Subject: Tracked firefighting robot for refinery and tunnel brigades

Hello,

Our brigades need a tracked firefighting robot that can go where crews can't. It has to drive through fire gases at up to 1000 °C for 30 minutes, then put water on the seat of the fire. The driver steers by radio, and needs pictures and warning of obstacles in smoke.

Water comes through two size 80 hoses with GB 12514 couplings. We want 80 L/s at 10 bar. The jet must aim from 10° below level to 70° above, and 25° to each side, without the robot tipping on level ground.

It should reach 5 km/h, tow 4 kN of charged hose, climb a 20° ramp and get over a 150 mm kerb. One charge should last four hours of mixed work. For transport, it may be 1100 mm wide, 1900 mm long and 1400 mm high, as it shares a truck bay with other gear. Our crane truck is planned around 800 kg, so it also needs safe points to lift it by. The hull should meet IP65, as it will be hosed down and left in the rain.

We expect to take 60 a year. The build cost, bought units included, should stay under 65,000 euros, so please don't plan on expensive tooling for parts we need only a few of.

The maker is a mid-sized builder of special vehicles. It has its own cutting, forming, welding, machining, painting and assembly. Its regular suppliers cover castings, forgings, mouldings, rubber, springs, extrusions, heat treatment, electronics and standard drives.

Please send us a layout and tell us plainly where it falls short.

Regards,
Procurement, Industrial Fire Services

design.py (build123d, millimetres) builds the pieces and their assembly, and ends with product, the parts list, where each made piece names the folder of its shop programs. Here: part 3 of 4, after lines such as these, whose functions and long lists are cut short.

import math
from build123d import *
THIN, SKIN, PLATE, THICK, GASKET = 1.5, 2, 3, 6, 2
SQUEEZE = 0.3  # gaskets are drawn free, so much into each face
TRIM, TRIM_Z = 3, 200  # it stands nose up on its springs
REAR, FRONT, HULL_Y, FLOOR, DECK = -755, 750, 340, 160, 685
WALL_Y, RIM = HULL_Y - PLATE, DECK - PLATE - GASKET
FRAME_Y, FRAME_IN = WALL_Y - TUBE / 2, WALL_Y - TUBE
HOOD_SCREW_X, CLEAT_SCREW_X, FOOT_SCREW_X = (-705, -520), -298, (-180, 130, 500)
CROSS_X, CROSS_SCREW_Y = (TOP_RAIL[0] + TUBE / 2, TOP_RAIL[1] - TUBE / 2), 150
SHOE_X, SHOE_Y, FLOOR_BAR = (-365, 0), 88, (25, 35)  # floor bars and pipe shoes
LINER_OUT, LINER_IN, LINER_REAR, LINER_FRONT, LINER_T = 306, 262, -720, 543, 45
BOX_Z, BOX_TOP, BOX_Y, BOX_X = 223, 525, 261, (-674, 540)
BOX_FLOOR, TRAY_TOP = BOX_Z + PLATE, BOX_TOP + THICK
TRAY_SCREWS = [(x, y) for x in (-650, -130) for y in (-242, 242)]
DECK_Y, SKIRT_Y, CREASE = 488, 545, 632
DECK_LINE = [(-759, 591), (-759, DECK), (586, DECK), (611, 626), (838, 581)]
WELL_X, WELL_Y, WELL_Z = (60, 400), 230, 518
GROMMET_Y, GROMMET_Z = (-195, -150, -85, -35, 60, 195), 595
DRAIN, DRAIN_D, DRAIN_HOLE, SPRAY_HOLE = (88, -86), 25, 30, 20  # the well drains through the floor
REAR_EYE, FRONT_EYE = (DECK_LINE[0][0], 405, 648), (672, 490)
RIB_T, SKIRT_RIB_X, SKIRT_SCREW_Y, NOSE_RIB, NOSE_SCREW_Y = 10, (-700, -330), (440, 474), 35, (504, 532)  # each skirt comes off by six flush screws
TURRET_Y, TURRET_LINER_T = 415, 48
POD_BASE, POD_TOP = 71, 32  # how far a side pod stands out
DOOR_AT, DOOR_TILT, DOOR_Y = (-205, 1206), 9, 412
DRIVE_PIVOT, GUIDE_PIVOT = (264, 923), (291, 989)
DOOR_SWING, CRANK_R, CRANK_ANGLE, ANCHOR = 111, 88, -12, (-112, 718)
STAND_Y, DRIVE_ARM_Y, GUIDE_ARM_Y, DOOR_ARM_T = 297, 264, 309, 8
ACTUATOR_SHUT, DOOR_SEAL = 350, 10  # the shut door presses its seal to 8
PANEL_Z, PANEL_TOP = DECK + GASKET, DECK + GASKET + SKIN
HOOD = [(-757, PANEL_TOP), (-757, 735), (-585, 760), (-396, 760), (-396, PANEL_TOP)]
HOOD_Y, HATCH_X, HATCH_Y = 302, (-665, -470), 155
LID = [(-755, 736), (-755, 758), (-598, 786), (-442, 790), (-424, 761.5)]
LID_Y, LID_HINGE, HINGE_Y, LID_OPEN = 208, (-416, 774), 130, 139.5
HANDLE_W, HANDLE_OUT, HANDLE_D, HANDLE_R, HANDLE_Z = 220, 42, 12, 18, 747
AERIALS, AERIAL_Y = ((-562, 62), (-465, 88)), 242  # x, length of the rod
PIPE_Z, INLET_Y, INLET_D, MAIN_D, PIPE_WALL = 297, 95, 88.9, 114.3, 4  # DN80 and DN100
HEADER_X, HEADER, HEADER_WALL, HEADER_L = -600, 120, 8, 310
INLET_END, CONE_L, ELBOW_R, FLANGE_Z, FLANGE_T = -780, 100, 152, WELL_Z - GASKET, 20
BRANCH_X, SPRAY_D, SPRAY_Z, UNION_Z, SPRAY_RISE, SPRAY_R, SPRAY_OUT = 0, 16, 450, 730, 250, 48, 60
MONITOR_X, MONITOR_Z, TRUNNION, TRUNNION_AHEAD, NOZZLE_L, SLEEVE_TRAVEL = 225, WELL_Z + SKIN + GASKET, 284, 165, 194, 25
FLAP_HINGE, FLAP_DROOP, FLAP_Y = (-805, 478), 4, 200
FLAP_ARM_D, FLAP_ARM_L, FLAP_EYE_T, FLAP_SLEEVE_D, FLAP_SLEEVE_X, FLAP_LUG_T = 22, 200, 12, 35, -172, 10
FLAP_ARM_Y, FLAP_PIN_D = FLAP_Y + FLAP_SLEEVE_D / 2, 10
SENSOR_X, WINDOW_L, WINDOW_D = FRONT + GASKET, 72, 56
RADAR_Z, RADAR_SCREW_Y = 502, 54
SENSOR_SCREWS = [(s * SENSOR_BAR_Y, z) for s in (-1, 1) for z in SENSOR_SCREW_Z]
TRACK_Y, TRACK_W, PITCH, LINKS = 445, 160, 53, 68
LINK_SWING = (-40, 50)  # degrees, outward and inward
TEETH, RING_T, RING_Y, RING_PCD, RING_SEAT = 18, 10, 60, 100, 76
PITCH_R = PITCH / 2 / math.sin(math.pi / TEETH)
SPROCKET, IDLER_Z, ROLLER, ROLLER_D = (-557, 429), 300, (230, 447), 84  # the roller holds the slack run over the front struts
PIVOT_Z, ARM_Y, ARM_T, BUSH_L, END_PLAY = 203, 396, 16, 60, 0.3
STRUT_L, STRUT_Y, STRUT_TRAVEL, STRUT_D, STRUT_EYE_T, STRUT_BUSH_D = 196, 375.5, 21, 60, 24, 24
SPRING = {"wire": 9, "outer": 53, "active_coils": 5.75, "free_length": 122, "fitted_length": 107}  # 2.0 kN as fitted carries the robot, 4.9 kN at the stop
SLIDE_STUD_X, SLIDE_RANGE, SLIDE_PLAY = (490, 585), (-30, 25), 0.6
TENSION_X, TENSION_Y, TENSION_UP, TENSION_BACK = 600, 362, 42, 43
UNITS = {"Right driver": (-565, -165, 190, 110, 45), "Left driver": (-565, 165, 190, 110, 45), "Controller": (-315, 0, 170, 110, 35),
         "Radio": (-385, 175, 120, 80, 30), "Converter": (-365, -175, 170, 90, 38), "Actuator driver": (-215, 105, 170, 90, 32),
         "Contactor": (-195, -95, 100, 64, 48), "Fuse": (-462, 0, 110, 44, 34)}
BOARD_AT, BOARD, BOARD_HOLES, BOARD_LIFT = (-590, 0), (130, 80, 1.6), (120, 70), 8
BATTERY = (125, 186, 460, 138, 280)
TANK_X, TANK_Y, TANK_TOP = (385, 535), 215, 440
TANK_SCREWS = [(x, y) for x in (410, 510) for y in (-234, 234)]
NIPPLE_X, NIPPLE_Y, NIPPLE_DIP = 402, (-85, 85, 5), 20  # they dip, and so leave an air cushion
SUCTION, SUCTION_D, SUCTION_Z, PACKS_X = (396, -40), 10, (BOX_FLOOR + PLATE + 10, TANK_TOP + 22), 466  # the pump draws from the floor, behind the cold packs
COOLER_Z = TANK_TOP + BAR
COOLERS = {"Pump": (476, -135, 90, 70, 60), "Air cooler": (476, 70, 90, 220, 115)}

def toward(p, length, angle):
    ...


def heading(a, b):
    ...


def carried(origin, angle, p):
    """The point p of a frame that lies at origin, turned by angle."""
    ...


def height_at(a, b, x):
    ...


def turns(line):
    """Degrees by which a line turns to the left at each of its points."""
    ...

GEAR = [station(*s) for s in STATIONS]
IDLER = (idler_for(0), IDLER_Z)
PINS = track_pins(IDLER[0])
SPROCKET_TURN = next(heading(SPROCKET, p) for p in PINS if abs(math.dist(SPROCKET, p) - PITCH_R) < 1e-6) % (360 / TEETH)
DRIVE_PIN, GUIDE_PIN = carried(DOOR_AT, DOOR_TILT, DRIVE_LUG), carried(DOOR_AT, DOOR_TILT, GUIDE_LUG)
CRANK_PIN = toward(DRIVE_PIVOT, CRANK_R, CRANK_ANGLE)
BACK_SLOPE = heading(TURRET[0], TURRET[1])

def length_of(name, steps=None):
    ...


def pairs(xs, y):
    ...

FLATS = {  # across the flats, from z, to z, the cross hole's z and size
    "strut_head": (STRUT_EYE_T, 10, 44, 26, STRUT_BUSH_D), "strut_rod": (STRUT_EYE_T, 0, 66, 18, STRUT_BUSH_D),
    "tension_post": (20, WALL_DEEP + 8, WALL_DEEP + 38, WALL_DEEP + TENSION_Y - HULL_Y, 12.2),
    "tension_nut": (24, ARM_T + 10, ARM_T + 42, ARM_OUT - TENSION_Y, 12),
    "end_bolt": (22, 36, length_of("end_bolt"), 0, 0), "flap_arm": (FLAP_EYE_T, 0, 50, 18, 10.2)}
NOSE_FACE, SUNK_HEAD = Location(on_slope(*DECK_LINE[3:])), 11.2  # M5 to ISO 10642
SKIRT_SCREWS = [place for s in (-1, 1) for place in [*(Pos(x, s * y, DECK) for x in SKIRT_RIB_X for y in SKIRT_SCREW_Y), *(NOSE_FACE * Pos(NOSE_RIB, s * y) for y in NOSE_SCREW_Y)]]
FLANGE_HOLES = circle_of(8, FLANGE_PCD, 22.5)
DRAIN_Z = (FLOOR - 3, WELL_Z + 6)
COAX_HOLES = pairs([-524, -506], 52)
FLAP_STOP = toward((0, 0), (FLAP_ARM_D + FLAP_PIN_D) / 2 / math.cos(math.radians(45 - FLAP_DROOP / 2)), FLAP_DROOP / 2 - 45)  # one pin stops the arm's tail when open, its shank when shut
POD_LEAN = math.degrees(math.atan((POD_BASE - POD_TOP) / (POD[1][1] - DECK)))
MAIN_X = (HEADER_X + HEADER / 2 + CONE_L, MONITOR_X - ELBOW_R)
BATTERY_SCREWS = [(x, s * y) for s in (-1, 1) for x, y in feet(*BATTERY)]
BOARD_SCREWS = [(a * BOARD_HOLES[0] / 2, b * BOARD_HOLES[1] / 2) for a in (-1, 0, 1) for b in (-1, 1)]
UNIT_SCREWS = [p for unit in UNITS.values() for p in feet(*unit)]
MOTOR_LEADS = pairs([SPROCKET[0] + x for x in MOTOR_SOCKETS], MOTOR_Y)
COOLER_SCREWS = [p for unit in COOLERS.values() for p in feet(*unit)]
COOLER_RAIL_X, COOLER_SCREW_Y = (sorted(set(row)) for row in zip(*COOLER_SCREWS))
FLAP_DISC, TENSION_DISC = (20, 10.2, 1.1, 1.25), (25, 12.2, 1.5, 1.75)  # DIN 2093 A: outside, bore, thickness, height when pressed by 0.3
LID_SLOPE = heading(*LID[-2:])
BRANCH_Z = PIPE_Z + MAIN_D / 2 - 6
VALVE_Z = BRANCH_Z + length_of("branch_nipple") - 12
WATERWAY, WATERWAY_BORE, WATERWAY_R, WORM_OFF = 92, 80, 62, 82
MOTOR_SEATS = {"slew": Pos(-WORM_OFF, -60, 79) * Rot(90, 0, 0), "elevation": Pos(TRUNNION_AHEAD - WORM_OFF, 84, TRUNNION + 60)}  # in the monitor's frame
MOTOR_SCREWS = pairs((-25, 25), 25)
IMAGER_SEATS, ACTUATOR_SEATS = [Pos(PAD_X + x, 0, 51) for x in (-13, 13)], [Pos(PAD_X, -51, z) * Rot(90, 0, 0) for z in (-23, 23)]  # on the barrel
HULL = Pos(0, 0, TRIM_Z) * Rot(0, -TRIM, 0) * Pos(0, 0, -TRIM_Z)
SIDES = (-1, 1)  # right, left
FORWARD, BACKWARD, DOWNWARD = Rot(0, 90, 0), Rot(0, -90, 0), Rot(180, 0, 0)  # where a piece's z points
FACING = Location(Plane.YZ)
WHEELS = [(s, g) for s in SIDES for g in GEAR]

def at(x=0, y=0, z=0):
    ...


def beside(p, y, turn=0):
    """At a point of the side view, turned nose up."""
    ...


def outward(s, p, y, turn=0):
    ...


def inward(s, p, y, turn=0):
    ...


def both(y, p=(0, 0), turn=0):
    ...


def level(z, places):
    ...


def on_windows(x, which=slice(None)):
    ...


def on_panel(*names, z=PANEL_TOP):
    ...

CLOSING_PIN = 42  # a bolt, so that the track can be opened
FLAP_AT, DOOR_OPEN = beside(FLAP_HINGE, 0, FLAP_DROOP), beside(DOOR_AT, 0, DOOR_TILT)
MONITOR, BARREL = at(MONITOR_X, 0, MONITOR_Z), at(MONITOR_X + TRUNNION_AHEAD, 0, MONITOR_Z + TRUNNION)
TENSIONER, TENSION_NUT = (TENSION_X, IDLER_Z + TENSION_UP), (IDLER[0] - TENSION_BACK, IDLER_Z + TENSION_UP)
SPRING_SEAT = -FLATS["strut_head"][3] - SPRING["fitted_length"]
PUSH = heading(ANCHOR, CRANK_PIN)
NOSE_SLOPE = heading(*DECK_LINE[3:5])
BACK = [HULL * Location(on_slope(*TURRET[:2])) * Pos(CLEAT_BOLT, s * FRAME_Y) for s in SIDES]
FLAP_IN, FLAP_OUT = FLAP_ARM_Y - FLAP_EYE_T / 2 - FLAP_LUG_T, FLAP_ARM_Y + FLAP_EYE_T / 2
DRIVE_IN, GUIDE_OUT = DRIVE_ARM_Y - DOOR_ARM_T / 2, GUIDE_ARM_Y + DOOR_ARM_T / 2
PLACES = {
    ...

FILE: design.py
    "Inlet pipe": [at(HEADER_X - HEADER / 2, s * INLET_Y, PIPE_Z) * BACKWARD for s in SIDES],
    "Pipe cone": [at(MAIN_X[0] - CONE_L, 0, PIPE_Z)],
    "Main pipe": [at(0, 0, PIPE_Z)],
    "Pipe elbow": [at(MAIN_X[1], 0, PIPE_Z)],
    "Riser": [at(MONITOR_X, 0, PIPE_Z + ELBOW_R)],
    "Riser flange": [at(MONITOR_X, 0, FLANGE_Z - FLANGE_T)],
    "Pipe shoe": [at(x, 0, BOX_FLOOR) * Rot(0, 0, 90 - 90 * s) for x in SHOE_X for s in SIDES],
    "Shoe washer": level(BOX_FLOOR + THICK, pairs(SHOE_X, SHOE_Y)),
    "Shoe screw": level(BOX_FLOOR + THICK + 1.6, pairs(SHOE_X, SHOE_Y)),
    "Branch nipple": [at(BRANCH_X, 0, BRANCH_Z)],
    "Inlet gasket": [at(REAR + 0.8, s * INLET_Y, PIPE_Z) * BACKWARD for s in SIDES],
    "Hose coupling": [at(INLET_END + 20, s * INLET_Y, PIPE_Z) * BACKWARD for s in SIDES],
    "Spray valve": [at(BRANCH_X, 0, VALVE_Z)],
    "Spray riser": [at(BRANCH_X, 0, SPRAY_Z)],
    "Spray union": [at(BRANCH_X, 0, UNION_Z - 1)],
    "Spray pipe": [at(BRANCH_X, 0, UNION_Z)],
    "Spray grommet": [at(BRANCH_X, 0, DECK - PLATE)],
    "Sprinkler": [at(BRANCH_X + SPRAY_R + SPRAY_OUT, 0, UNION_Z + SPRAY_RISE + SPRAY_R) * FORWARD],
    "Drain pipe": [at(*DRAIN, DRAIN_Z[0])],
    "Drain grommet": [at(*DRAIN, WELL_Z)],
    "Battery": level(BOX_FLOOR, pairs(BATTERY[:1], BATTERY[1])),
    "Tank shell": [HULL],
    "Tank cheek": [at(x - s * SKIN / 2) * Rot(0, 0, 90) for x, s in zip(TANK_X, SIDES)],
    "Tank base": [at(0, 0, BOX_FLOOR)],
    "Cold packs": [at(0, 0, BOX_FLOOR + PLATE)],
    "Hose nipple": level(TANK_TOP - NIPPLE_DIP, [(NIPPLE_X, y) for y in NIPPLE_Y]),
    "Suction pipe": [at(*SUCTION, SUCTION_Z[0])],
    "Cooler rail": [at(x, 0, TANK_TOP) for x in COOLER_RAIL_X],
    "Pump": level(COOLER_Z, [COOLERS["Pump"][:2]]),
    "Air cooler": level(COOLER_Z, [COOLERS["Air cooler"][:2]]),
    "Box screw": level(BOX_FLOOR + 6, BATTERY_SCREWS) + level(TRAY_TOP, TRAY_SCREWS),
    "Tank screw": level(BOX_FLOOR + PLATE, TANK_SCREWS),
    "Equipment tray": [at(0, 0, BOX_TOP)],
    "Lead grommet": level(BOX_TOP, MOTOR_LEADS),
    "Servo driver": level(TRAY_TOP, [UNITS[n][:2] for n in ("Right driver", "Left driver")]),
    "Controller": level(TRAY_TOP, [UNITS["Controller"][:2]]),
    "Radio": level(TRAY_TOP, [UNITS["Radio"][:2]]),
    "Converter": level(TRAY_TOP, [UNITS["Converter"][:2]]),
    "Actuator driver": level(TRAY_TOP, [UNITS["Actuator driver"][:2]]),
    "Contactor": level(TRAY_TOP, [UNITS["Contactor"][:2]]),
    "Fuse": level(TRAY_TOP, [UNITS["Fuse"][:2]]),
    "Unit screw": level(TRAY_TOP + 4, UNIT_SCREWS) + level(COOLER_Z + 4, COOLER_SCREWS),
    "Power board": [at(*BOARD_AT, TRAY_TOP + BOARD_LIFT)],
    "Board spacer": level(TRAY_TOP, [carried(BOARD_AT, 0, p) for p in BOARD_SCREWS]),
    "Board screw": level(TRAY_TOP + BOARD_LIFT + BOARD[2], [carried(BOARD_AT, 0, p) for p in BOARD_SCREWS]),
    "Sensor plate": [at(SENSOR_X)],
    "Sensor gasket": [at(FRONT - SQUEEZE) * FACING],
    "Sensor screw": [at(SENSOR_X + PLATE, y, z) * FORWARD for y, z in SENSOR_SCREWS],
    "Window tube": [place * DOWNWARD for place in on_windows(SENSOR_X)],
    "Window pane": on_windows(SENSOR_X - GASKET - 6),
    "Window gasket": [place * DOWNWARD for place in on_windows(SENSOR_X)] + on_windows(SENSOR_X - 2 * GASKET - 6),
    "Lamp": on_windows(SENSOR_X - WINDOW_L, slice(2)),
    "Camera": on_windows(SENSOR_X - WINDOW_L, slice(2, 3)),
    "Radar gasket": [at(SENSOR_X - GASKET - SQUEEZE, 0, RADAR_Z) * FACING],
    "Radar window": [at(SENSOR_X - WINDOW_L, 0, RADAR_Z) * FACING],
    "Radar": [at(SENSOR_X - WINDOW_L - 26, 0, RADAR_Z) * FACING],

    "Radar screw": [at(SENSOR_X + PLATE + 1, s * RADAR_SCREW_Y, RADAR_Z) * FORWARD for s in SIDES],
    "Small sealing ring": [at(SENSOR_X + PLATE, s * RADAR_SCREW_Y, RADAR_Z) * FORWARD for s in SIDES],
    "Deck": [HULL],
    "Nose lip": [HULL],
    "Right skirt": [HULL],
    "Left skirt": [HULL],
    "Skirt rib": [at(x, 0, DECK - PLATE) * Rot(0, 0, 90 * s) for s in SIDES for x in SKIRT_RIB_X],
    "Nose rib": [HULL * NOSE_FACE * Pos(NOSE_RIB, 0, -PLATE) * Rot(0, 0, 90 * s) for s in SIDES],
    "Skirt screw": [HULL * place for place in SKIRT_SCREWS],
    "Deck stiffener": both(DECK_Y - THICK),
    "Apron gusset": both(REAR_EYE[1]),
    "Lifting eye": both(REAR_EYE[1], REAR_EYE[::2], 90) + both(FRONT_EYE[1], (FRONT_EYE[0], height_at(*DECK_LINE[3:5], FRONT_EYE[0])), NOSE_SLOPE),
    "Monitor well": [HULL],
    "Well cheek": both(WELL_Y - SKIN / 2),
    "Grommet": [at(WELL_X[0], y, GROMMET_Z) * FORWARD for y in GROMMET_Y],
    "Deck liner": [at(0, 0, DECK - PLATE - LINER_T)],
    "Deck gasket": [at(0, 0, RIM - SQUEEZE)],
    "Deck screw": level(DECK, pairs(CROSS_X, CROSS_SCREW_Y)) + level(DECK + PLATE, pairs(FOOT_SCREW_X, FRAME_Y)) + level(DECK + SKIN, pairs([CLEAT_SCREW_X], FRAME_Y)),
    "Flange gasket": [at(MONITOR_X, 0, z - SQUEEZE) for z in (FLANGE_Z, MONITOR_Z - GASKET)],
    "Flange stud": [MONITOR * Pos(*p, 39) for p in FLANGE_HOLES],
    "Flange nut": [MONITOR * Pos(*p, FLANGE_T) for p in FLANGE_HOLES],
    "Monitor base": [MONITOR],
    "Monitor elbow": [MONITOR],
    "Monitor barrel": [BARREL],
    "Slew motor": [MONITOR * MOTOR_SEATS["slew"]],
    "Elevation motor": [MONITOR * MOTOR_SEATS["elevation"]],
    "Slew worm": [MONITOR * MOTOR_SEATS["slew"]],
    "Elevation worm": [MONITOR * MOTOR_SEATS["elevation"]],
    "Nozzle sleeve": [BARREL],
    "Sleeve actuator": [BARREL],
    "Imager": [BARREL],
    "Monitor screw": [MONITOR * seat * Pos(*p, 6) for seat in MOTOR_SEATS.values() for p in MOTOR_SCREWS] + [BARREL * seat * Pos(0, 0, 4) for seat in ACTUATOR_SEATS],
    "Imager screw": [BARREL * seat * Pos(0, 0, 53) for seat in IMAGER_SEATS],
    "Turret shell": [HULL],
    "Turret cheek": both(TURRET_Y - SKIN / 2),
    "Turret foot": [at(0, -FRAME_Y, DECK + PLATE) * DOWNWARD, at(0, FRAME_Y, DECK)],
    "Turret liner": [HULL],
    "Turret mat": [at(0, 0, DECK)],
    "Turret cleat": [HULL],
    "Cleat nut": [place * Pos(0, 0, -SKIN) * DOWNWARD for place in BACK],
    "Cleat washer": [place * Pos(0, 0, SKIN) for place in BACK],
    "Cleat screw": [place * Pos(0, 0, SKIN + 2) for place in BACK],
    "Right pod rim": [at(0, -TURRET_Y)],
    "Left pod rim": [at(0, TURRET_Y)],
    "Pod plate": [at(0, s * (TURRET_Y + POD_BASE), DECK) * Rot(s * POD_LEAN, 0, 0) * Pos(0, s * THIN / 2) for s in SIDES],
    "Door stand": both(STAND_Y),
    "Actuator lug": both(DRIVE_ARM_Y, ANCHOR),
    "Drive stud": [inward(s, p, STAND_Y + THICK / 2) for p in (DRIVE_PIVOT, DRIVE_PIN) for s in SIDES],
    "Guide stud": [outward(s, p, STAND_Y - THICK / 2) for p in (GUIDE_PIVOT, GUIDE_PIN) for s in SIDES],
    "Drive arm": both(DRIVE_ARM_Y, DRIVE_PIVOT),
    "Guide arm": both(GUIDE_ARM_Y, GUIDE_PIVOT),
    "Door bush": [outward(s, p, DRIVE_IN) for s in SIDES for p in (DRIVE_PIVOT, DRIVE_PIN)] + [inward(s, p, GUIDE_OUT) for s in SIDES for p in (GUIDE_PIVOT, GUIDE_PIN)],
    "Door nut": [inward(s, p, DRIVE_IN - END_PLAY) for p in (DRIVE_PIVOT, DRIVE_PIN) for s in SIDES] + [outward(s, p, GUIDE_OUT + END_PLAY) for p in (GUIDE_PIVOT, GUIDE_PIN) for s in SIDES],
    "Actuator bush": [outward(s, p, DRIVE_IN) for p in (ANCHOR, CRANK_PIN) for s in SIDES],
    "Actuator housing": both(DRIVE_ARM_Y, ANCHOR, PUSH),
    "Actuator rod": both(DRIVE_ARM_Y, CRANK_PIN, PUSH),
    "Actuator pin": [inward(s, p, DRIVE_ARM_Y - 12.5) for p in (ANCHOR, CRANK_PIN) for s in SIDES],
    "Actuator nut": [outward(s, p, DRIVE_ARM_Y + 12.5) for p in (ANCHOR, CRANK_PIN) for s in SIDES],
    "Door skin": [DOOR_OPEN],
    "Door cheek": both(DOOR_Y - SKIN / 2, DOOR_AT, DOOR_TILT),
    "Door rib": both(STAND_Y, DOOR_AT, DOOR_TILT),
    "Door liner": [DOOR_OPEN],
    "Door plate": [DOOR_OPEN],
    "Door seal": [DOOR_OPEN * Pos(0, 0, -DOOR_SEAL)],
    "Hood": [HULL],
    "Hood cheek": both(HOOD_Y - SKIN / 2),
    "Hood liner": [HULL],
    "Service panel": [at(0, 0, PANEL_Z)],
    "Bay liner": [at(0, 0, DECK - PLATE - LINER_T)],
    "Bay gasket": [at(0, 0, DECK - SQUEEZE)],
    "Hood screw": level(PANEL_TOP, pairs(HOOD_SCREW_X, FRAME_Y)),
    "Coax grommet": level(PANEL_Z, COAX_HOLES),
    "Emergency stop button": on_panel("stop"),
    "Key switch": on_panel("key"),
    "Switch nut": on_panel("stop", "key", z=PANEL_Z - 6),
    "Charging socket": on_panel("charge"),
    "Socket nut": on_panel("charge", z=PANEL_Z - 6),
    "Chiller coupling": on_panel("feed", "return"),
    "Coupling nut": on_panel("feed", "return", z=PANEL_Z - 6),
    "Feedthrough": level(HOOD[2][1], pairs([x for x, _ in AERIALS], AERIAL_Y)),
    "Feedthrough nut": level(HOOD[2][1] - SKIN - 6, pairs([x for x, _ in AERIALS], AERIAL_Y)),
    "Short aerial": level(HOOD[2][1] + 5, pairs(AERIALS[0][:1], AERIAL_Y)),
    "Long aerial": level(HOOD[2][1] + 5, pairs(AERIALS[1][:1], AERIAL_Y)),
    "Lid": [HULL],
    "Lid cheek": both(LID_Y - SKIN / 2),
    "Lid liner": [HULL],
    "Lid handle": [at(LID[0][0], 0, HANDLE_Z)],
    "Hinge pin half": [beside(LID_HINGE, s * HINGE_Y) * Rot(0, 0, 90 - 90 * s) * Rot(90, 0, 0) for s in SIDES],
    "Hinge socket half": [beside(LID_HINGE, s * HINGE_Y, LID_SLOPE) * Rot(0, 0, 90 - 90 * s) * Rot(90, 0, 0) for s in SIDES],
    "Flap": [FLAP_AT],
    "Flap cheek": both(FLAP_Y - SKIN / 2, FLAP_HINGE, FLAP_DROOP),
    "Flap liner": [FLAP_AT],
    "Flap sleeve": [FLAP_AT * Pos(FLAP_SLEEVE_X - length_of("flap_sleeve") / 2, s * FLAP_ARM_Y) * FORWARD for s in SIDES],
    "Flap arm": [FLAP_AT * Pos(FLATS["flap_arm"][3], s * FLAP_ARM_Y) * BACKWARD for s in SIDES],
    "Tommy screw": [FLAP_AT * Pos(FLAP_SLEEVE_X, s * FLAP_ARM_Y, -FLAP_ARM_D / 2 - 14) * DOWNWARD for s in SIDES],
    "Flap lug": both(FLAP_IN + FLAP_LUG_T / 2, FLAP_HINGE),
    "Flap stop pin": [outward(s, carried(FLAP_HINGE, 0, FLAP_STOP), FLAP_IN) for s in SIDES],
    "Flap washer": [outward(s, FLAP_HINGE, FLAP_OUT) for s in SIDES],
    "Disc spring": [outward(s, FLAP_HINGE, FLAP_OUT + 2 + FLAP_DISC[2] * k) for k in (0, 1) for s in SIDES],
    "Flap bolt": [outward(s, FLAP_HINGE, FLAP_OUT + 2 + sum(FLAP_DISC[2:])) for s in SIDES],
    "Flap jam nut": [inward(s, FLAP_HINGE, FLAP_IN) for s in SIDES],
}


# ================================================================ words of the parts list
S304, S316, S5052 = "stainless steel 304", "stainless steel 316", "aluminium 5052-H32"
S310 = "stainless steel 310S"  # where the fire's gases reach
S420, S174, S235 = "stainless steel 420", "stainless steel 17-4PH", "mild steel S235"
RED, BLACK, CHARCOAL, WHITE = "#d4141e paint", "#1b1d22 paint", "#3a3b3e paint", "#eeeae0 paint"
BRIGHT, TINTED, SCALED = "stainless steel", "#9a927e steel", "#55503f steel"  # bare steel, tinted and scaled by heat
BEARING = "stainless deep groove ball bearing 6209-2RS C4, 45 x 85 x 19, FKM seals and PFPE grease for 230 C"
REDUCER = "brushless servo gear motor 48 V 3.5 kW 3000 rpm with right-angle planetary gearbox 32:1, 337 N m at its 38 mm hollow shaft, encoder, 32 N m spring brake, FKM seals"
FIRE_MONITOR = "electric fire monitor 80 L/s at 10 bar, DN100, two 24 V 60 W motors with encoder and self-locking worm gearbox, jet-to-spray nozzle"
ACTUATOR = "self-locking linear actuator 24 V 4 A, 4000 N, 8 mm/s, stroke 150, potentiometer and end switches, long fork, for 125 C"
HINGE = "weld-on hinge 70 x 14"
CAP, BUTTON, SUNK = "socket cap screw", "button head screw", "countersunk socket screw"  # ISO 4762, 7380 and 10642
COARSE = {3: 0.5, 4: 0.7, 5: 0.8, 6: 1, 8: 1.25, 10: 1.5, 12: 1.75, 16: 2}


def thread(male, d, pitch, z0, z1, x=0, y=0):
    return {"male": male, "d": d, "pitch": pitch, "from": [x, y, z0], "to": [x, y, z1]}


def tapped(seats, depth):
    return [{"male": False, "d": 5, "pitch": 0.8, "from": list(seat.position), "to": list((seat * Pos(0, 0, -depth)).position)} for seat in seats]


def made(folder, material, finish=BRIGHT, **more):
    return {"folder": folder, "material": material, "finish": finish, **more}


def bought(name, material, finish, grams, **more):
    return {"bought": name, "material": material, "finish": finish, "grams": grams, **more}


def standard(name, finish=BRIGHT):
    return {"bought": name, "material": "stainless steel", "finish": finish}


def sealed(kind, d, length, finish=BRIGHT, lock="ceramic thread lock and sealant"):
    grams = round(0.0062 * d * d * (length + {CAP: 2, BUTTON: 0.8, SUNK: 0.6}[kind] * d), 1)
    return bought(f"{kind} M{d} x {length} with {lock}", "stainless steel", finish, grams, threads=[thread(True, d, COARSE[d], (d - SUNK_HEAD) / 2 if kind == SUNK else 0, -length)])


def locked(d, length):
    """A cap screw whose thread lies behind the insulation."""
    return sealed(CAP, d, length, lock="thread lock patch to DIN 267-28")


def bush(size, grams):
    return bought(f"graphite-plugged plain bush {size}, for 1000 C", "nickel alloy", "bronze", grams)


def lock_nut(d, pitch, grams):
    return bought(f"all-metal flange lock nut DIN 6927 M{d}", "stainless steel", BRIGHT, grams, threads=[thread(False, d, pitch, 0, d)])


def gasket(size, grams):
    return bought(f"graphited ceramic-fibre felt gasket {size}", "ceramic felt", "dark grey paint", grams)


def some(name, *numbers):
    return [f"{name}-{n}" for n in numbers]


def every(*names):
    return [f"{name}-{k + 1}" for name in names for k in range(len(PLACES[name]))]


def spot(x, y, z):
    """A point of the hull's frame, in the floor's."""
    return list(at(x, y, z).position)


def way(x, y, z):
    return list((Rot(0, -TRIM, 0) * Pos(Vector(x, y, z).normalized())).position)


def slanted(angle):
    return way(math.cos(math.radians(angle)), 0, math.sin(math.radians(angle)))


ABOVE, BELOW, AHEAD, BEHIND = way(0, 0, 1), way(0, 0, -1), way(1, 0, 0), way(-1, 0, 0)
HANDS = [(1, -1, "right"), (2, 1, "left")]  # copy number, side, name
STATION_NAMES = [f"{hand} {k + 1}" for _, _, hand in HANDS for k in range(len(GEAR))]


def wheel_parts(n):
    return [f"Road wheel-{n}", *some("Wheel bush", 2 * n - 1, 2 * n), f"Hub cap-{n}", *every("Hub screw")[4 * n - 4:4 * n]]


def link_parts(n, k):
    pin = [f"Master bolt-{n}", f"Master nut-{n}"] if k == CLOSING_PIN else [f"Track pin-{(LINKS - 1) * (n - 1) + k + (k < CLOSING_PIN)}"]
    return [f"Track link-{LINKS * (n - 1) + k + 1}", *pin]


def ring_screws(n):
    return every("Ring screw")[6 * n - 6:6 * n]


# ================================================================ bodies and joints
IN_MESH = [k for k, p in enumerate(PINS) if abs(math.dist(SPROCKET, p) - PITCH_R) < 1e-6]
MESHED, RUN = IN_MESH[-2], len(IN_MESH) - 2  # the link that has just come onto the sprocket, and the pitches until it leaves
FREE_PINS = (25, 31)  # the loop sets the angles at these pins
CHAIN = [(k % LINKS, (k - 1) % LINKS, k % LINKS) for k in range(MESHED + 1, LINKS + CLOSING_PIN)] + [(k - 1, k, k) for k in range(MESHED, CLOSING_PIN, -1)]  # link, the link it hangs on, their pin
STOWED = {"slew": -30, "elevation": 75, "sleeve": SLEEVE_TRAVEL}  # the monitor, before the door shuts


def kinks(pins):
    """Degrees by which a closed track turns at each of its pins."""
    return turns([pins[-1], *pins, pins[0]])[1:-1]


def mechanism():
    bodies, joints, stops, loops, couples, springs = {"hull": ["Belly-1"]}, [], [], [], [], []

    def joint(name, kind, on, copies, p, y, axis, **more):
        bodies[name] = copies
        joints.append({"name": name, "type": kind, "on": on, "moves": name, "at": spot(p[0], y, p[1]), "axis": axis, **more})

    def stop(name, value, a, b):
        stops.append({"joint": name, "at": value, "between": [a, b]})

    def loop(a, b, p, y):
        loops.append({"between": [a, b], "at": spot(p[0], y, p[1]), "axis": [0, 1, 0]})

    for n, (name, (s, g)) in enumerate(zip(STATION_NAMES, WHEELS), 1):
        up = 90 - g["lean"]
        joint(f"arm {name}", "hinge", "hull", [arm_copy(n), *(f"{p}-{n}" for p in ("Arm boss", "Arm bush", "Wheel axle", "Axle nut", "Strut pin", "Strut nut"))], g["pivot"], s * ARM_Y, [0, -g["way"], 0], range=[0, g["lift"]])
        joint(f"wheel {name}", "hinge", f"arm {name}", wheel_parts(n), g["wheel"], s * TRACK_Y, [0, 1, 0])
        joint(f"strut {name}", "hinge", "hull", [f"Strut {p}-{n}" for p in ("head", "tube", "gland", "spring", "bush")], g["top"], s * STRUT_Y, [0, 1, 0])
        joint(f"rod {name}", "slide", f"strut {name}", [f"Strut rod-{n}", f"Strut bush-{n + 8}"], g["eye"], s * STRUT_Y, slanted(up), range=[0, STRUT_TRAVEL])
        loop(f"rod {name}", f"arm {name}", g["eye"], s * STRUT_Y)
        stop(f"arm {name}", 0, f"Strut rod-{n}", f"Strut gland-{n}")
        stop(f"arm {name}", g["lift"], f"Strut rod-{n}", f"Strut head-{n}")
        ends = [toward(g["top"], z, up) for z in (SPRING_SEAT + SPRING["fitted_length"], SPRING_SEAT)]
        springs.append({"copy": f"Strut spring-{n}", "from": [f"strut {name}", spot(ends[0][0], s * STRUT_Y, ends[0][1])], "to": [f"rod {name}", spot(ends[1][0], s * STRUT_Y, ends[1][1])]})
    for n, s, hand in HANDS:
        turning = [f"{p}-{n}" for p in ("Drive shaft", "Bearing inner ring", "Gearbox key", "Hub key", "Gearbox output", "Shaft washer", "Shaft screw", "Sprocket hub", "End bolt", "Sprocket cap", "Cap screw")]
        joint(f"{hand} sprocket", "hinge", "hull", turning + some("Sprocket ring", n, n + 2) + ring_screws(n) + ring_screws(n + 2), SPROCKET, s * HULL_Y, [0, 1, 0])
        joint(f"{hand} roller", "hinge", "hull", [f"Carrier roller-{n}", f"Roller bush-{n}"], ROLLER, s * TRACK_Y, [0, 1, 0])
        joint(f"{hand} tension screw", "hinge", "hull", [f"Tension screw-{n}", *some("Jam nut", 2 * n - 1, 2 * n)], TENSIONER, s * TENSION_Y, AHEAD, range=[0, -SLIDE_RANGE[0] * 360 / 1.75],
              holds_by=[f"Tension disc spring-{n}", f"Tension post-{n}"])  # play and wear in the track's pins let the idler go 25 further forward
        joint(f"{hand} idler slide", "slide", "hull", [f"Idler slide-{n}", f"Tension nut-{n}", f"Wheel axle-{8 + n}", f"Axle nut-{8 + n}"], (SLIDE_STUD_X[1], IDLER_Z), s * ARM_Y, AHEAD)
        joint(f"{hand} idler", "hinge", f"{hand} idler slide", wheel_parts(8 + n), IDLER, s * TRACK_Y, [0, 1, 0])
        couples.append({"follows": f"{hand} idler slide", "drive": f"{hand} tension screw", "ratio": -1.75 / 360, "between": [f"Tension nut-{n}", f"Tension screw-{n}"]})
        stop(f"{hand} idler slide", SLIDE_RANGE[0], f"Idler slide-{n}", f"Slide stud-{2 * n}")
        chain = [(f"{hand} link {k + 1}", link_parts(n, k)) for k in range(LINKS)]
        joint(chain[MESHED][0], "hinge", "hull", chain[MESHED][1], SPROCKET, s * TRACK_Y, [0, 1, 0], range=[0, RUN * 360 / TEETH], limp=True)
        for k, parent, pin in CHAIN:
            swing = {} if pin in FREE_PINS else {"range": [round(limit - kinks(PINS[:-1])[pin]) for limit in LINK_SWING], "limp": True}
            joint(chain[k][0], "hinge", chain[parent][0], chain[k][1], PINS[pin], s * TRACK_Y, [0, -1 if pin == k else 1, 0], **swing)
        loop(chain[CLOSING_PIN - 1][0], chain[CLOSING_PIN][0], PINS[CLOSING_PIN], s * TRACK_Y)
        arm = f"{hand} door arm"
        joint(arm, "hinge", "hull", [f"Drive arm-{n}", f"Actuator bush-{n + 2}", *some("Door bush", 2 * n - 1, 2 * n)], DRIVE_PIVOT, s * DRIVE_ARM_Y, [0, 1, 0], **({"range": [0, DOOR_SWING], "after": STOWED} if n == 1 else {}))
        joint(f"{hand} guide arm", "hinge", "hull", [f"Guide arm-{n}", *some("Door bush", 2 * n + 3, 2 * n + 4)], GUIDE_PIVOT, s * GUIDE_ARM_Y, [0, 1, 0])
        joint(f"{hand} actuator", "hinge", "hull", [f"Actuator {p}-{n}" for p in ("housing", "pin", "nut")], ANCHOR, s * DRIVE_ARM_Y, [0, 1, 0])
        joint(f"{hand} actuator rod", "slide", f"{hand} actuator", [f"Actuator rod-{n}", f"Actuator pin-{n + 2}", f"Actuator nut-{n + 2}"], CRANK_PIN, s * DRIVE_ARM_Y, slanted(PUSH))
        loop(f"{hand} actuator rod", arm, CRANK_PIN, s * DRIVE_ARM_Y)
        loop(f"{hand} guide arm", "door", GUIDE_PIN, s * GUIDE_ARM_Y)
    joint("door", "hinge", "right door arm", every("Door skin", "Door cheek", "Door rib", "Door liner", "Door plate", "Door seal") + some("Drive stud", 3, 4) + some("Guide stud", 3, 4) + some("Door nut", 3, 4, 7, 8),
          DRIVE_PIN, -DRIVE_ARM_Y, [0, 1, 0])
    loop("left door arm", "door", DRIVE_PIN, DRIVE_ARM_Y)
    trunnion, worm_x = (MONITOR_X + TRUNNION_AHEAD, MONITOR_Z + TRUNNION), MONITOR_X - WORM_OFF
    joint("slew", "hinge", "hull", ["Monitor elbow-1", "Elevation motor-1", *every("Monitor screw")[4:8]], (MONITOR_X, MONITOR_Z + 80), 0, ABOVE, range=[-30, 30])
    joint("elevation", "hinge", "slew", every("Monitor barrel", "Sleeve actuator", "Imager", "Imager screw") + every("Monitor screw")[8:], trunnion, 84, [0, -1, 0], range=[-15, 75])
    joint("sleeve", "slide", "elevation", every("Nozzle sleeve"), toward(trunnion, 150, 0), 0, BEHIND, range=[0, SLEEVE_TRAVEL])
    joint("slew worm", "hinge", "hull", ["Slew worm-1"], (worm_x, MONITOR_Z + 79), 0, [0, 1, 0])
    joint("elevation worm", "hinge", "slew", ["Elevation worm-1"], (worm_x + TRUNNION_AHEAD, trunnion[1]), 84, ABOVE)
    couples.append({"follows": "slew worm", "drive": "slew", "ratio": 70, "between": ["Slew worm-1", "Monitor elbow-1"], "unit": True})
    couples.append({"follows": "elevation worm", "drive": "elevation", "ratio": 70, "between": ["Elevation worm-1", "Monitor barrel-1"], "unit": True})
    joint("lid", "hinge", "hull", every("Lid", "Lid cheek", "Lid liner", "Lid handle", "Hinge socket half"), LID_HINGE, 0, [0, 1, 0], range=[0, LID_OPEN])
    stop("lid", 0, "Lid cheek-1", "Hood-1")
    stop("lid", LID_OPEN, "Lid-1", "Turret shell-1")  # it leans there, past centre
    joint("flap", "hinge", "hull", every("Flap", "Flap cheek", "Flap liner", "Flap sleeve", "Flap arm", "Tommy screw"), FLAP_HINGE, 0, [0, -1, 0], range=[0, 90 - FLAP_DROOP], holds_by=["Flap washer-1", "Flap arm-1"])
    # with its tommy screws slack the flap also slides off its arms
    stop("flap", 0, "Flap arm-1", "Flap stop pin-1")
    stop("flap", 90 - FLAP_DROOP, "Flap arm-1", "Flap stop pin-1")
    return {"bodies": bodies, "joints": joints, "stops": stops, "loops": loops, "couples": couples, "springs": springs}


def frame_pins(n):
    four = slice(4 * n - 4, 4 * n)
    return [*every("Pivot pin")[four], *some("Slide stud", 2 * n - 1, 2 * n), *every("Strut stud")[four], f"Roller axle-{n}", f"Tension post-{n}"]


def arm_copy(n):
    kinds = [g["kind"] for _, g in WHEELS[:n]]
    return f"{kinds[-1]} arm-{kinds.count(kinds[-1])}"


# ================================================================ joins: welds are TIG, dressed flush under liners and deck; glue is refractory cement or thread sealant
def joins():
    listed = []

    def join(kind, base, *others):
        listed.extend([other, base, kind] for other in others)

    join("weld", "Belly-1", *every("Side plate", "Floor bar", "Bow bulkhead", "Sensor bar", "Drain pipe", "Inlet box", "Tow eye", "Flap lug"))
    for n, _, _ in HANDS:
        members = [f"{p}-{n}" for p in ("Lower rail", "Middle rail", "Idler rail", "Corner post", "Roller post", "Top rail", "Drive pad")]
        join("weld", f"Side plate-{n}", "Bow cover-1", *members, *frame_pins(n))  # each pin is sealed all round
        join("weld", f"Lower rail-{n}", f"Corner post-{n}", *every("Floor bar"), *every("Brace")[4 * n - 4:4 * n], *every("Pivot pin")[4 * n - 4:4 * n])
        join("weld", f"Middle rail-{n}", f"Roller post-{n}", *some("Upper post", 2 * n - 1, 2 * n), *every("Brace")[4 * n - 4:4 * n], *every("Strut stud")[4 * n - 4:4 * n])
        join("weld", f"Top rail-{n}", f"Corner post-{n}", f"Roller post-{n}", *some("Upper post", 2 * n - 1, 2 * n), *every("Cross rail"))
        join("weld", f"Idler rail-{n}", f"Tension post-{n}", *some("Slide stud", 2 * n - 1, 2 * n))
        join("weld", "Bow bulkhead-1", f"Lower rail-{n}", f"Idler rail-{n}")  # from behind
        join("weld", f"Roller post-{n}", f"Roller axle-{n}")
        join("weld", f"Idler slide-{n}", f"Wheel axle-{8 + n}", f"Tension nut-{n}")
        join("press", f"Carrier roller-{n}", f"Roller bush-{n}")
        join("press", f"Shaft support-{n}", f"Shaft bush-{n}", f"Shaft seal-{n}", f"Bearing outer ring-{n}")
        join("glue", f"Shaft support-{n}", f"Shaft sleeve-{n}", *some("Waist liner", 2 * n - 1, 2 * n))
        join("glue", f"Drive shaft-{n}", f"End bolt-{n}")  # locks the thread
        join("weld", ("Right skirt-1", "Left skirt-1")[n - 1], f"Nose rib-{n}", *some("Skirt rib", 2 * n - 1, 2 * n))
        join("press", f"Drive shaft-{n}", f"Bearing inner ring-{n}")
        join("weld", f"Door stand-{n}", f"Drive stud-{n}", f"Guide stud-{n}")
        join("weld", f"Door rib-{n}", f"Drive stud-{n + 2}", f"Guide stud-{n + 2}")
        join("press", f"Actuator lug-{n}", f"Actuator bush-{n}")
        join("press", f"Drive arm-{n}", f"Actuator bush-{n + 2}", *some("Door bush", 2 * n - 1, 2 * n))
        join("press", f"Guide arm-{n}", *some("Door bush", 2 * n + 3, 2 * n + 4))
        rim = ("Right pod rim-1", "Left pod rim-1")[n - 1]
        join("weld", f"Turret cheek-{n}", f"Turret foot-{n}", rim)
        join("weld", rim, f"Pod plate-{n}")
        join("weld", f"Flap cheek-{n}", f"Flap sleeve-{n}")
        join("weld", f"Flap lug-{n}", f"Flap stop pin-{n}")
    for n in range(1, len(WHEELS) + 1):
        join("weld", arm_copy(n), f"Wheel axle-{n}", f"Arm boss-{n}")
        join("press", arm_copy(n), f"Strut pin-{n}")
        join("press", f"Arm boss-{n}", f"Arm bush-{n}")
        join("glue", f"Strut tube-{n}", f"Strut gland-{n}")  # locks the thread
        join("weld", f"Strut tube-{n}", f"Strut head-{n}")
        join("press", f"Strut head-{n}", f"Strut bush-{n}")
        join("press", f"Strut rod-{n}", f"Strut bush-{n + 8}")
    for n, wheel in enumerate(every("Road wheel"), 1):
        join("press", wheel, *some("Wheel bush", 2 * n - 1, 2 * n))
    for link, pin in (link_parts(n, k) for n, _, _ in HANDS for k in range(LINKS) if k != CLOSING_PIN):
        join("stake", link, pin)
    for shell, cheek in (("Inlet box", "Inlet"), ("Monitor well", "Well"), ("Turret shell", "Turret"), ("Door skin", "Door"), ("Door plate", "Door"), ("Hood", "Hood"), ("Service panel", "Hood"),
                         ("Lid", "Lid"), ("Flap", "Flap"), ("Tank shell", "Tank"), ("Tank base", "Tank")):
        join("weld", f"{shell}-1", *every(f"{cheek} cheek"))
    for shell, liner in (("Belly", "Floor"), ("Belly", "Bow"), ("Floor liner", "Side"), ("Floor liner", "Rear"), ("Deck", "Deck"), ("Service panel", "Bay"), ("Turret shell", "Turret"), ("Door skin", "Door"), ("Hood", "Hood"), ("Lid", "Lid"), ("Flap", "Flap")):
        join("glue", f"{shell}-1", *every(f"{liner} liner"))
    join("glue", "Deck-1", "Turret mat-1")
    join("weld", "Deck-1", *every("Nose lip", "Deck stiffener", "Apron gusset", "Lifting eye", "Monitor well", "Well cheek", "Door stand", "Actuator lug"))
    join("weld", "Header-1", *every("Header end", "Inlet pipe", "Pipe cone"))
    join("weld", "Main pipe-1", *every("Pipe cone", "Pipe elbow", "Pipe shoe", "Branch nipple"))
    join("weld", "Riser-1", "Pipe elbow-1", "Riser flange-1")
    for pipe, end in (("Spray riser-1", "Spray valve-1"), ("Spray pipe-1", "Sprinkler-1")):
        join("crimp", pipe, "Spray union-1", end)  # compression fittings that can be undone
    join("glue", "Riser flange-1", *every("Flange stud"))
    join("glue", "Branch nipple-1", "Spray valve-1")
    for bush, aerial in zip(every("Feedthrough"), every("Short aerial", "Long aerial")):
        join("glue", bush, aerial)
    join("weld", "Tank shell-1", *every("Tank base", "Hose nipple", "Suction pipe", "Cooler rail"))
    join("weld", "Tank base-1", "Cold packs-1")
    join("weld", "Door skin-1", *every("Door rib"))
    join("glue", "Door plate-1", "Door seal-1")
    join("weld", "Sensor plate-1", *every("Window tube"))
    join("weld", "Hood-1", "Service panel-1", *every("Hinge pin half"))
    join("weld", "Lid-1", "Lid handle-1", *every("Hinge socket half"))
    return listed


# ================================================================ order of assembly
def put(copies, source=None, travel=60, **more):
    step = {"put": [copies] if isinstance(copies, str) else list(copies), **more}
    return {**step, "from": source, "travel": travel} if source else step


def moves(*legs):
    """Straight moves in the hull's frame, from a piece's place outward."""
    return [[math.hypot(*leg) * v for v in way(*leg)] for leg in legs]


def group(name, *steps):
    return {"group": name, "steps": list(steps)}


def from_sides(name, travel=40, sign=1):
    return [put(f"{name}-{n}", [0, sign * s, 0], travel) for n, s, _ in HANDS]


def wheel_steps(n, out):
    return [group(f"wheel {n}", put(f"Road wheel-{n}"), put(f"Wheel bush-{2 * n - 1}", [-v for v in out], 40), put(f"Wheel bush-{2 * n}", out, 40)), put(f"@wheel {n}", out, 90), put(f"Axle nut-{n}", out, 25),
            put(f"Hub cap-{n}", out, 30), put(wheel_parts(n)[4:], out, 25)]


def hull_steps():
    steps = [put("Belly-1"), put(every("Floor bar"), ABOVE, 600), put(every("Sensor bar"), BEHIND), put("Bow bulkhead-1", ABOVE, 600)]
    for n, s, hand in HANDS:
        out, within, four = [0, s, 0], [0, -s, 0], slice(4 * n - 4, 4 * n)
        members = [[f"Lower rail-{n}", f"Middle rail-{n}", f"Top rail-{n}", f"Drive pad-{n}"], every("Brace")[four],
                   [f"Idler rail-{n}", f"Corner post-{n}", f"Roller post-{n}", *some("Upper post", 2 * n - 1, 2 * n)]]
        steps += [group(f"{hand} side", put(f"Side plate-{n}"), *(put(m, within) for m in members), put(frame_pins(n), out)), put(f"@{hand} side", out)]
    for n, weight in enumerate(every("Counterweight"), 1):  # each hangs on the hoist until its screws are in
        steps += [put(weight, ABOVE, 600), put(some("Weight screw", 2 * n - 1, 2 * n), BEHIND)]
    steps += [put("Bow cover-1", ABOVE, 150), put(every("Cross rail"), ABOVE), put(every("Inlet box", "Tow eye"), BEHIND, 100), *from_sides("Inlet cheek", 160), put(every("Flap lug"), BEHIND), *from_sides("Flap stop pin", 160)]
    steps += [put("Bow liner-1", path=moves((-260, 0, 0), (0, 0, 600))), put("Floor liner-1", ABOVE, 600), put(every("Side liner"), ABOVE, 500), put("Rear liner-1", ABOVE, 500),
              put(every("Standoff"), ABOVE, 600), group("box", put("Equipment box-1"), put(every("Box nut"), BELOW, 20)), put("@box", ABOVE, 500)]
    steps += [group("water main", put("Header-1"), *from_sides("Header end"), put(every("Inlet pipe"), BEHIND), put("Pipe cone-1", AHEAD), put("Main pipe-1", AHEAD), put("Pipe elbow-1", AHEAD), put("Riser-1", ABOVE),
                    put("Riser flange-1", ABOVE), put("Branch nipple-1", ABOVE, 200), *(put(every("Pipe shoe")[n - 1::2], [0, s, 0], 150) for n, s, _ in HANDS), put("Spray valve-1", ABOVE, 150)),
              put("@water main", path=moves((125, 0, 0), (0, 0, 500))), put(every("Shoe washer"), ABOVE, 550), put(every("Shoe screw"), ABOVE, 550),
              put(every("Inlet gasket"), BEHIND, 80), put(every("Hose coupling"), BEHIND, 80), put(["Drain pipe-1", "Spray riser-1"], ABOVE, 550)]
    return steps


def drive_steps():
    steps = []
    for n, s, hand in HANDS:
        out, within, six = [0, s, 0], [0, -s, 0], slice(6 * n - 6, 6 * n)
        inboard = lambda travel: moves((0, -s * travel, 0), (0, 0, 400))
        steps += [group(f"{hand} support", put(f"Shaft support-{n}"), put(f"Waist liner-{2 * n - 1}", AHEAD), put(f"Waist liner-{2 * n}", BEHIND), put(f"Shaft sleeve-{n}", out, 100), put(f"Shaft bush-{n}", out), put(f"Shaft seal-{n}", within),
                        put([f"Bearing outer ring-{n}", f"Bearing inner ring-{n}"], within), put(f"Drive shaft-{n}", out, 280), put([f"Gearbox key-{n}", f"Hub key-{n}"], slanted(SPROCKET_TURN), 100)),
                  put(f"Support gasket-{n}", out), put(f"@{hand} support", out, 400), put(every("Support screw")[six], out, 200), put(every("Large sealing ring")[six], out, 200),
                  put([f"Gearbox-{n}", f"Gearbox output-{n}", f"Drive motor-{n}"], path=inboard(155)), put(every("Gearbox screw")[six], out, 300),
                  put(f"Shaft washer-{n}", path=inboard(10)), put(f"Shaft screw-{n}", path=inboard(50))]
    return steps


def equipment_steps():
    screws, on_tray = every("Box screw"), len(UNIT_SCREWS)
    return [group("cold store", put("Tank base-1"), put("Cold packs-1", ABOVE),
                  group("tank", put("Tank shell-1"), put("Tank cheek-1", BEHIND), put("Tank cheek-2", AHEAD), put(every("Hose nipple"), ABOVE), put("Suction pipe-1", ABOVE, 220), put(every("Cooler rail"), ABOVE)), put("@tank", ABOVE, 220),
                  put(every("Pump", "Air cooler"), ABOVE), put(every("Unit screw")[on_tray:], ABOVE, 140)),
            put("@cold store", ABOVE, 500), put(every("Tank screw"), ABOVE, 500), put(every("Battery"), ABOVE, 500), put(screws[:8], ABOVE, 500),
            group("electronics", put("Equipment tray-1"), put(every("Lead grommet"), ABOVE),
                  put(every("Servo driver", "Controller", "Radio", "Converter", "Actuator driver", "Contactor", "Fuse", "Board spacer"), ABOVE),
                  put(every("Unit screw")[:on_tray], ABOVE, 80), put("Power board-1", ABOVE), put(every("Board screw"), ABOVE, 80)),
            put("@electronics", ABOVE, 200), put(screws[8:], ABOVE, 200),
            group("sensors", put("Sensor plate-1"), put(every("Window tube"), BEHIND), put(every("Window gasket")[:3], BEHIND, 90), put(every("Window pane"), BEHIND, 90),
                  put(every("Window gasket")[3:], BEHIND, 90), put(every("Lamp", "Camera"), BEHIND, 90), put("Radar gasket-1", BEHIND, 150), put("Radar window-1", BEHIND, 150), put("Radar-1", BEHIND),
                  put(every("Small sealing ring"), AHEAD), put(every("Radar screw"), AHEAD, 100)),
            put("Sensor gasket-1", AHEAD), put("@sensors", AHEAD, 160), put(every("Sensor screw"), AHEAD)]


def running_gear_steps():
    steps = []
    for n, (s, g) in enumerate(WHEELS, 1):
        out, within, down = [0, s, 0], [0, -s, 0], slanted(270 - g["lean"])
        strut = group(f"strut {n}", put(f"Strut head-{n}"), put(f"Strut tube-{n}", down), put(f"Strut spring-{n}", down, 150), put(f"Strut rod-{n}", down, 130), put(f"Strut gland-{n}", down, 90),
                      put(some("Strut bush", n, n + 8), out))
        steps += [group(f"station {n}", put(arm_copy(n)), put(f"Wheel axle-{n}", out), put(f"Arm boss-{n}", within), put(f"Arm bush-{n}", out, 70), *wheel_steps(n, out), strut, put(f"@strut {n}", within),
                        put(f"Strut pin-{n}", within, 90), put(f"Strut nut-{n}", out, 110)),
                  put(f"@station {n}", out, 200), put([f"Pivot nut-{n}", f"Strut nut-{n + 8}"], out, 130)]
    for n, s, hand in HANDS:
        out, within = [0, s, 0], [0, -s, 0]
        steps += [group(f"{hand} adjuster", put(f"Idler slide-{n}"), put(f"Wheel axle-{8 + n}", out), put(f"Tension nut-{n}", within), *wheel_steps(8 + n, out)), put(f"@{hand} adjuster", out, 200),
                  put(f"Jam nut-{2 * n - 1}", ABOVE, 400), put([f"Jam nut-{2 * n}", f"Tension disc spring-{n}"], ABOVE, 400), put(f"Tension screw-{n}", path=moves((-145, 0, 0), (0, 0, 25), (0, s * 200, 0)))]
        steps += [put(some("Pivot nut", 7 + 2 * n, 8 + 2 * n), out, 130), group(f"{hand} carrier", put(f"Carrier roller-{n}"), put(f"Roller bush-{n}", out, 70)), put(f"@{hand} carrier", out, 120), put(f"Axle nut-{10 + n}", out),
                  group(f"{hand} drive wheel", put(f"Sprocket hub-{n}"), put(f"Sprocket ring-{n}", within), put(ring_screws(n), within), put(f"Sprocket ring-{n + 2}", out), put(ring_screws(n + 2), out)),
                  put(f"@{hand} drive wheel", out, 160), put(f"End bolt-{n}", out), put(f"Sprocket cap-{n}", out), put(f"Cap screw-{n}", out)]
        track = slice(LINKS * (n - 1), LINKS * n)
        steps += [put(link, slanted(heading(a, b) - 90), 45) for link, a, b in zip(every("Track link")[track], PINS, PINS[1:])]  # the hull stands on trestles
        steps += [put([link_parts(n, k)[1] for k in range(LINKS)], out, 190), put(f"Master nut-{n}", path=moves((0, -s * 12, 0), (0, 0, 200)))]
    return steps

def topside_steps():
    screws, fixings, up, down = every("Deck screw"), every("Monitor screw"), slanted(DOOR_TILT + 90), slanted(DOOR_TILT - 90)
    steps = [put(["Deck gasket-1", "Flange gasket-1"], ABOVE, 200), put(every("Flange stud"), ABOVE, 250),
             group("deck", put("Deck-1"), put("Nose lip-1", BELOW), put(every("Deck stiffener", "Apron gusset"), BELOW, 130), put(some("Lifting eye", 1, 2), BEHIND), put(some("Lifting eye", 3, 4), ABOVE, 100),
                   group("well", put("Monitor well-1"), *from_sides("Well cheek")), put("@well", BELOW, 420),
                   *(step for n, s, hand in HANDS for step in (group(f"{hand} stand", put(f"Door stand-{n}"), put(f"Drive stud-{n}", [0, -s, 0]), put(f"Guide stud-{n}", [0, s, 0])), put(f"@{hand} stand", ABOVE))),
                   put(every("Actuator lug"), ABOVE), *from_sides("Actuator bush"), put(every("Grommet"), AHEAD, 30), put(every("Drain grommet", "Spray grommet"), ABOVE, 200), put("Deck liner-1", BELOW, 420),
                   put("Turret mat-1", path=moves((0, 0, 60), (900, 0, 0)))),
             put("@deck", ABOVE, 420), put(screws[2:4], ABOVE), put("Flange gasket-2", ABOVE, 250),
             group("monitor", put(every("Monitor base", "Monitor elbow", "Monitor barrel", "Slew worm", "Elevation worm", "Nozzle sleeve")), put("Slew motor-1", [0, -1, 0]), put("Elevation motor-1", ABOVE),
                   put("Sleeve actuator-1", path=moves((-25, 0, 0), (0, -80, 0))), put(fixings[:4] + fixings[8:], [0, -1, 0], 140), put("Imager-1", ABOVE), put(fixings[4:8] + every("Imager screw"), ABOVE, 140)),
             put("@monitor", ABOVE, 520)]
    for name, (x, y) in zip(every("Flange nut"), FLANGE_HOLES):  # down beside the monitor, then in under its gear housing
        aside = [(-140 - x, 0, 0)] if x < -50 else [(0, math.copysign(150, y) - y, 0), ((130 if y < 0 else -100) - x, 0, 0)]
        steps.append(put(name, path=moves((0, 0, 20), *aside, (0, 0, 500))))
    steps += [put("Spray union-1", ABOVE), put("Spray pipe-1", ABOVE), put("Sprinkler-1", AHEAD, 25)]
    steps += [group("turret", put("Turret shell-1"), put(every("Cleat nut"), slanted(BACK_SLOPE - 90)), *from_sides("Turret cheek"), put(every("Turret foot"), BELOW),
                    put("Right pod rim-1", [0, -1, 0]), put("Left pod rim-1", [0, 1, 0]), *from_sides("Pod plate"), put("Turret liner-1", AHEAD, 900),
                    *(put(every(p), slanted(BACK_SLOPE + 90)) for p in ("Turret cleat", "Cleat washer", "Cleat screw"))),
              put("@turret", BEHIND, 1400), put(screws[4:10], path=moves((0, 0, 32), (900, 0, 0))), put(screws[:2] + screws[10:12], ABOVE, 25),
              group("door leaf", put("Door skin-1"),
                    put(every("Door rib"), down, 80), *from_sides("Door cheek"), put("Door liner-1", down, 120), put("Door plate-1", down),
                    *(put(f"{kind} stud-{n + 2}", [0, s * sign, 0], 130) for n, s, _ in HANDS for kind, sign in (("Drive", -1), ("Guide", 1))), put("Door seal-1", down)),
              put("@door leaf", up, 120)]  # it hangs on a hoist until its arms are on
    for n, s, hand in HANDS:
        steps += [group(f"{hand} guide", put(f"Guide arm-{n}"), put(some("Door bush", 2 * n + 3, 2 * n + 4), [0, s, 0])), put(f"@{hand} guide", path=moves((0, s * 26, 0), (600, 0, 0))),
                  put(some("Door nut", n + 4, n + 6), [0, s, 0], 18),
                  group(f"{hand} drive arm", put(f"Drive arm-{n}"), put([f"Actuator bush-{n + 2}", *some("Door bush", 2 * n - 1, 2 * n)], [0, s, 0])), put(f"@{hand} drive arm", path=moves((0, -s * 27, 0), (600, 0, -80))),
                  put(some("Door nut", n, n + 2), [0, -s, 0], 18),
                  put([f"Actuator housing-{n}", f"Actuator rod-{n}"], turn={"at": spot(ANCHOR[0], 0, ANCHOR[1]), "axis": [0, 1, 0], "angle": 9}, path=moves((0, 0, 34), (0, -s * 48, 0), (80, 0, 150), (900, 0, 0))),
                  *(put(pin, path=moves((0, -s * 60, 0), (0, 0, 170), (900, 0, 0))) for pin in some("Actuator pin", n, n + 2)),
                  put(f"Actuator nut-{n}", path=moves((0, s * 60, 0), (900, 0, 0))), put(f"Actuator nut-{n + 2}", path=moves((0, s * 15, 0), (500, 0, 0)))]
    # the hood is welded, with its hinges, and painted before its fittings go in under the raised lid
    steps += [group("service hood", put("Hood-1"), *from_sides("Hood cheek"),
                    put(every("Feedthrough"), ABOVE), put(every("Feedthrough nut"), BELOW, 90), put("Hood liner-1", BELOW, 90), put("Service panel-1", BELOW), put(every("Coax grommet"), ABOVE, 100),
                    put(every("Emergency stop button", "Key switch", "Charging socket", "Chiller coupling"), ABOVE, 130), put(every("Switch nut", "Socket nut", "Coupling nut", "Bay liner"), BELOW),
                    group("service lid", put("Lid-1"), *from_sides("Lid cheek"), put("Lid handle-1", BEHIND), put("Lid liner-1", BELOW, 80)), put("@service lid", ABOVE, 80),
                    *(put([f"Hinge pin half-{n}", f"Hinge socket half-{n}"], AHEAD) for n, _, _ in HANDS), put(every("Short aerial", "Long aerial"), ABOVE)),
              put("Bay gasket-1", ABOVE), put("@service hood", ABOVE, 100), put(every("Hood screw"), ABOVE, 120),
              group("inlet flap", put("Flap-1"), *from_sides("Flap cheek"), *from_sides("Flap sleeve"), put("Flap liner-1", slanted(FLAP_DROOP - 90), 90),
                    put(every("Flap arm"), slanted(FLAP_DROOP), 200), put(every("Tommy screw"), slanted(FLAP_DROOP - 90))),
              put("@inlet flap", slanted(FLAP_DROOP + 180), 80)]
    for n, s, hand in HANDS:
        flush = every("Skirt screw")[6 * n - 6:6 * n]
        steps += [put(name, [0, s, 0], 50) for name in (f"Flap washer-{n}", f"Disc spring-{n}", f"Disc spring-{n + 2}", f"Flap bolt-{n}")]
        steps += [put(f"Flap jam nut-{n}", [0, -s, 0], 30), group(f"{hand} skirt", put(f"{hand.title()} skirt-1"), put([f"Nose rib-{n}", *some("Skirt rib", 2 * n - 1, 2 * n)], [0, -s, 0])),
                  put(f"@{hand} skirt", [0, s, 0], 150), put(flush[:4], ABOVE), put(flush[4:], slanted(NOSE_SLOPE + 90))]
    return steps


# ================================================================ harness and hoses
LOOM_Z = 626  # leads run under the deck's insulation


def run(d, finish, *corners, ends=("hull", "hull")):
    """A lead along a row of corners, each rounded to four diameters where there is room."""
    points = [Vector(c) for c in corners]
    legs = [b - a for a, b in zip(points, points[1:])]
    room = [leg.length / (1.02 if k in (0, len(legs) - 1) else 2.05) for k, leg in enumerate(legs)]
    through = [(points[0], legs[0])]
    for k, corner in enumerate(points[1:-1]):
        back = min(max(4 * d, 20), room[k], room[k + 1])
        through += [(corner - legs[k].normalized() * back, legs[k]), (corner + legs[k + 1].normalized() * back, legs[k + 1])]
    through = [through[0], *(t for t in through[1:] if min((t[0] - p).length for p in (points[0], points[-1])) > 5), (points[-1], legs[-1])]
    bodies = [ends[0], *["hull"] * (len(through) - 2), ends[1]]
    return {"d": d, "finish": finish, "through": [[body, spot(*p), way(*leg)] for body, (p, leg) in zip(bodies, through)]}


def over(d, finish, a, b, *via, z=LOOM_Z):
    """From one upright socket up, across and down into another."""
    return run(d, finish, a, (*a[:2], z), *((*p, z) for p in via), (*b[:2], z), b)
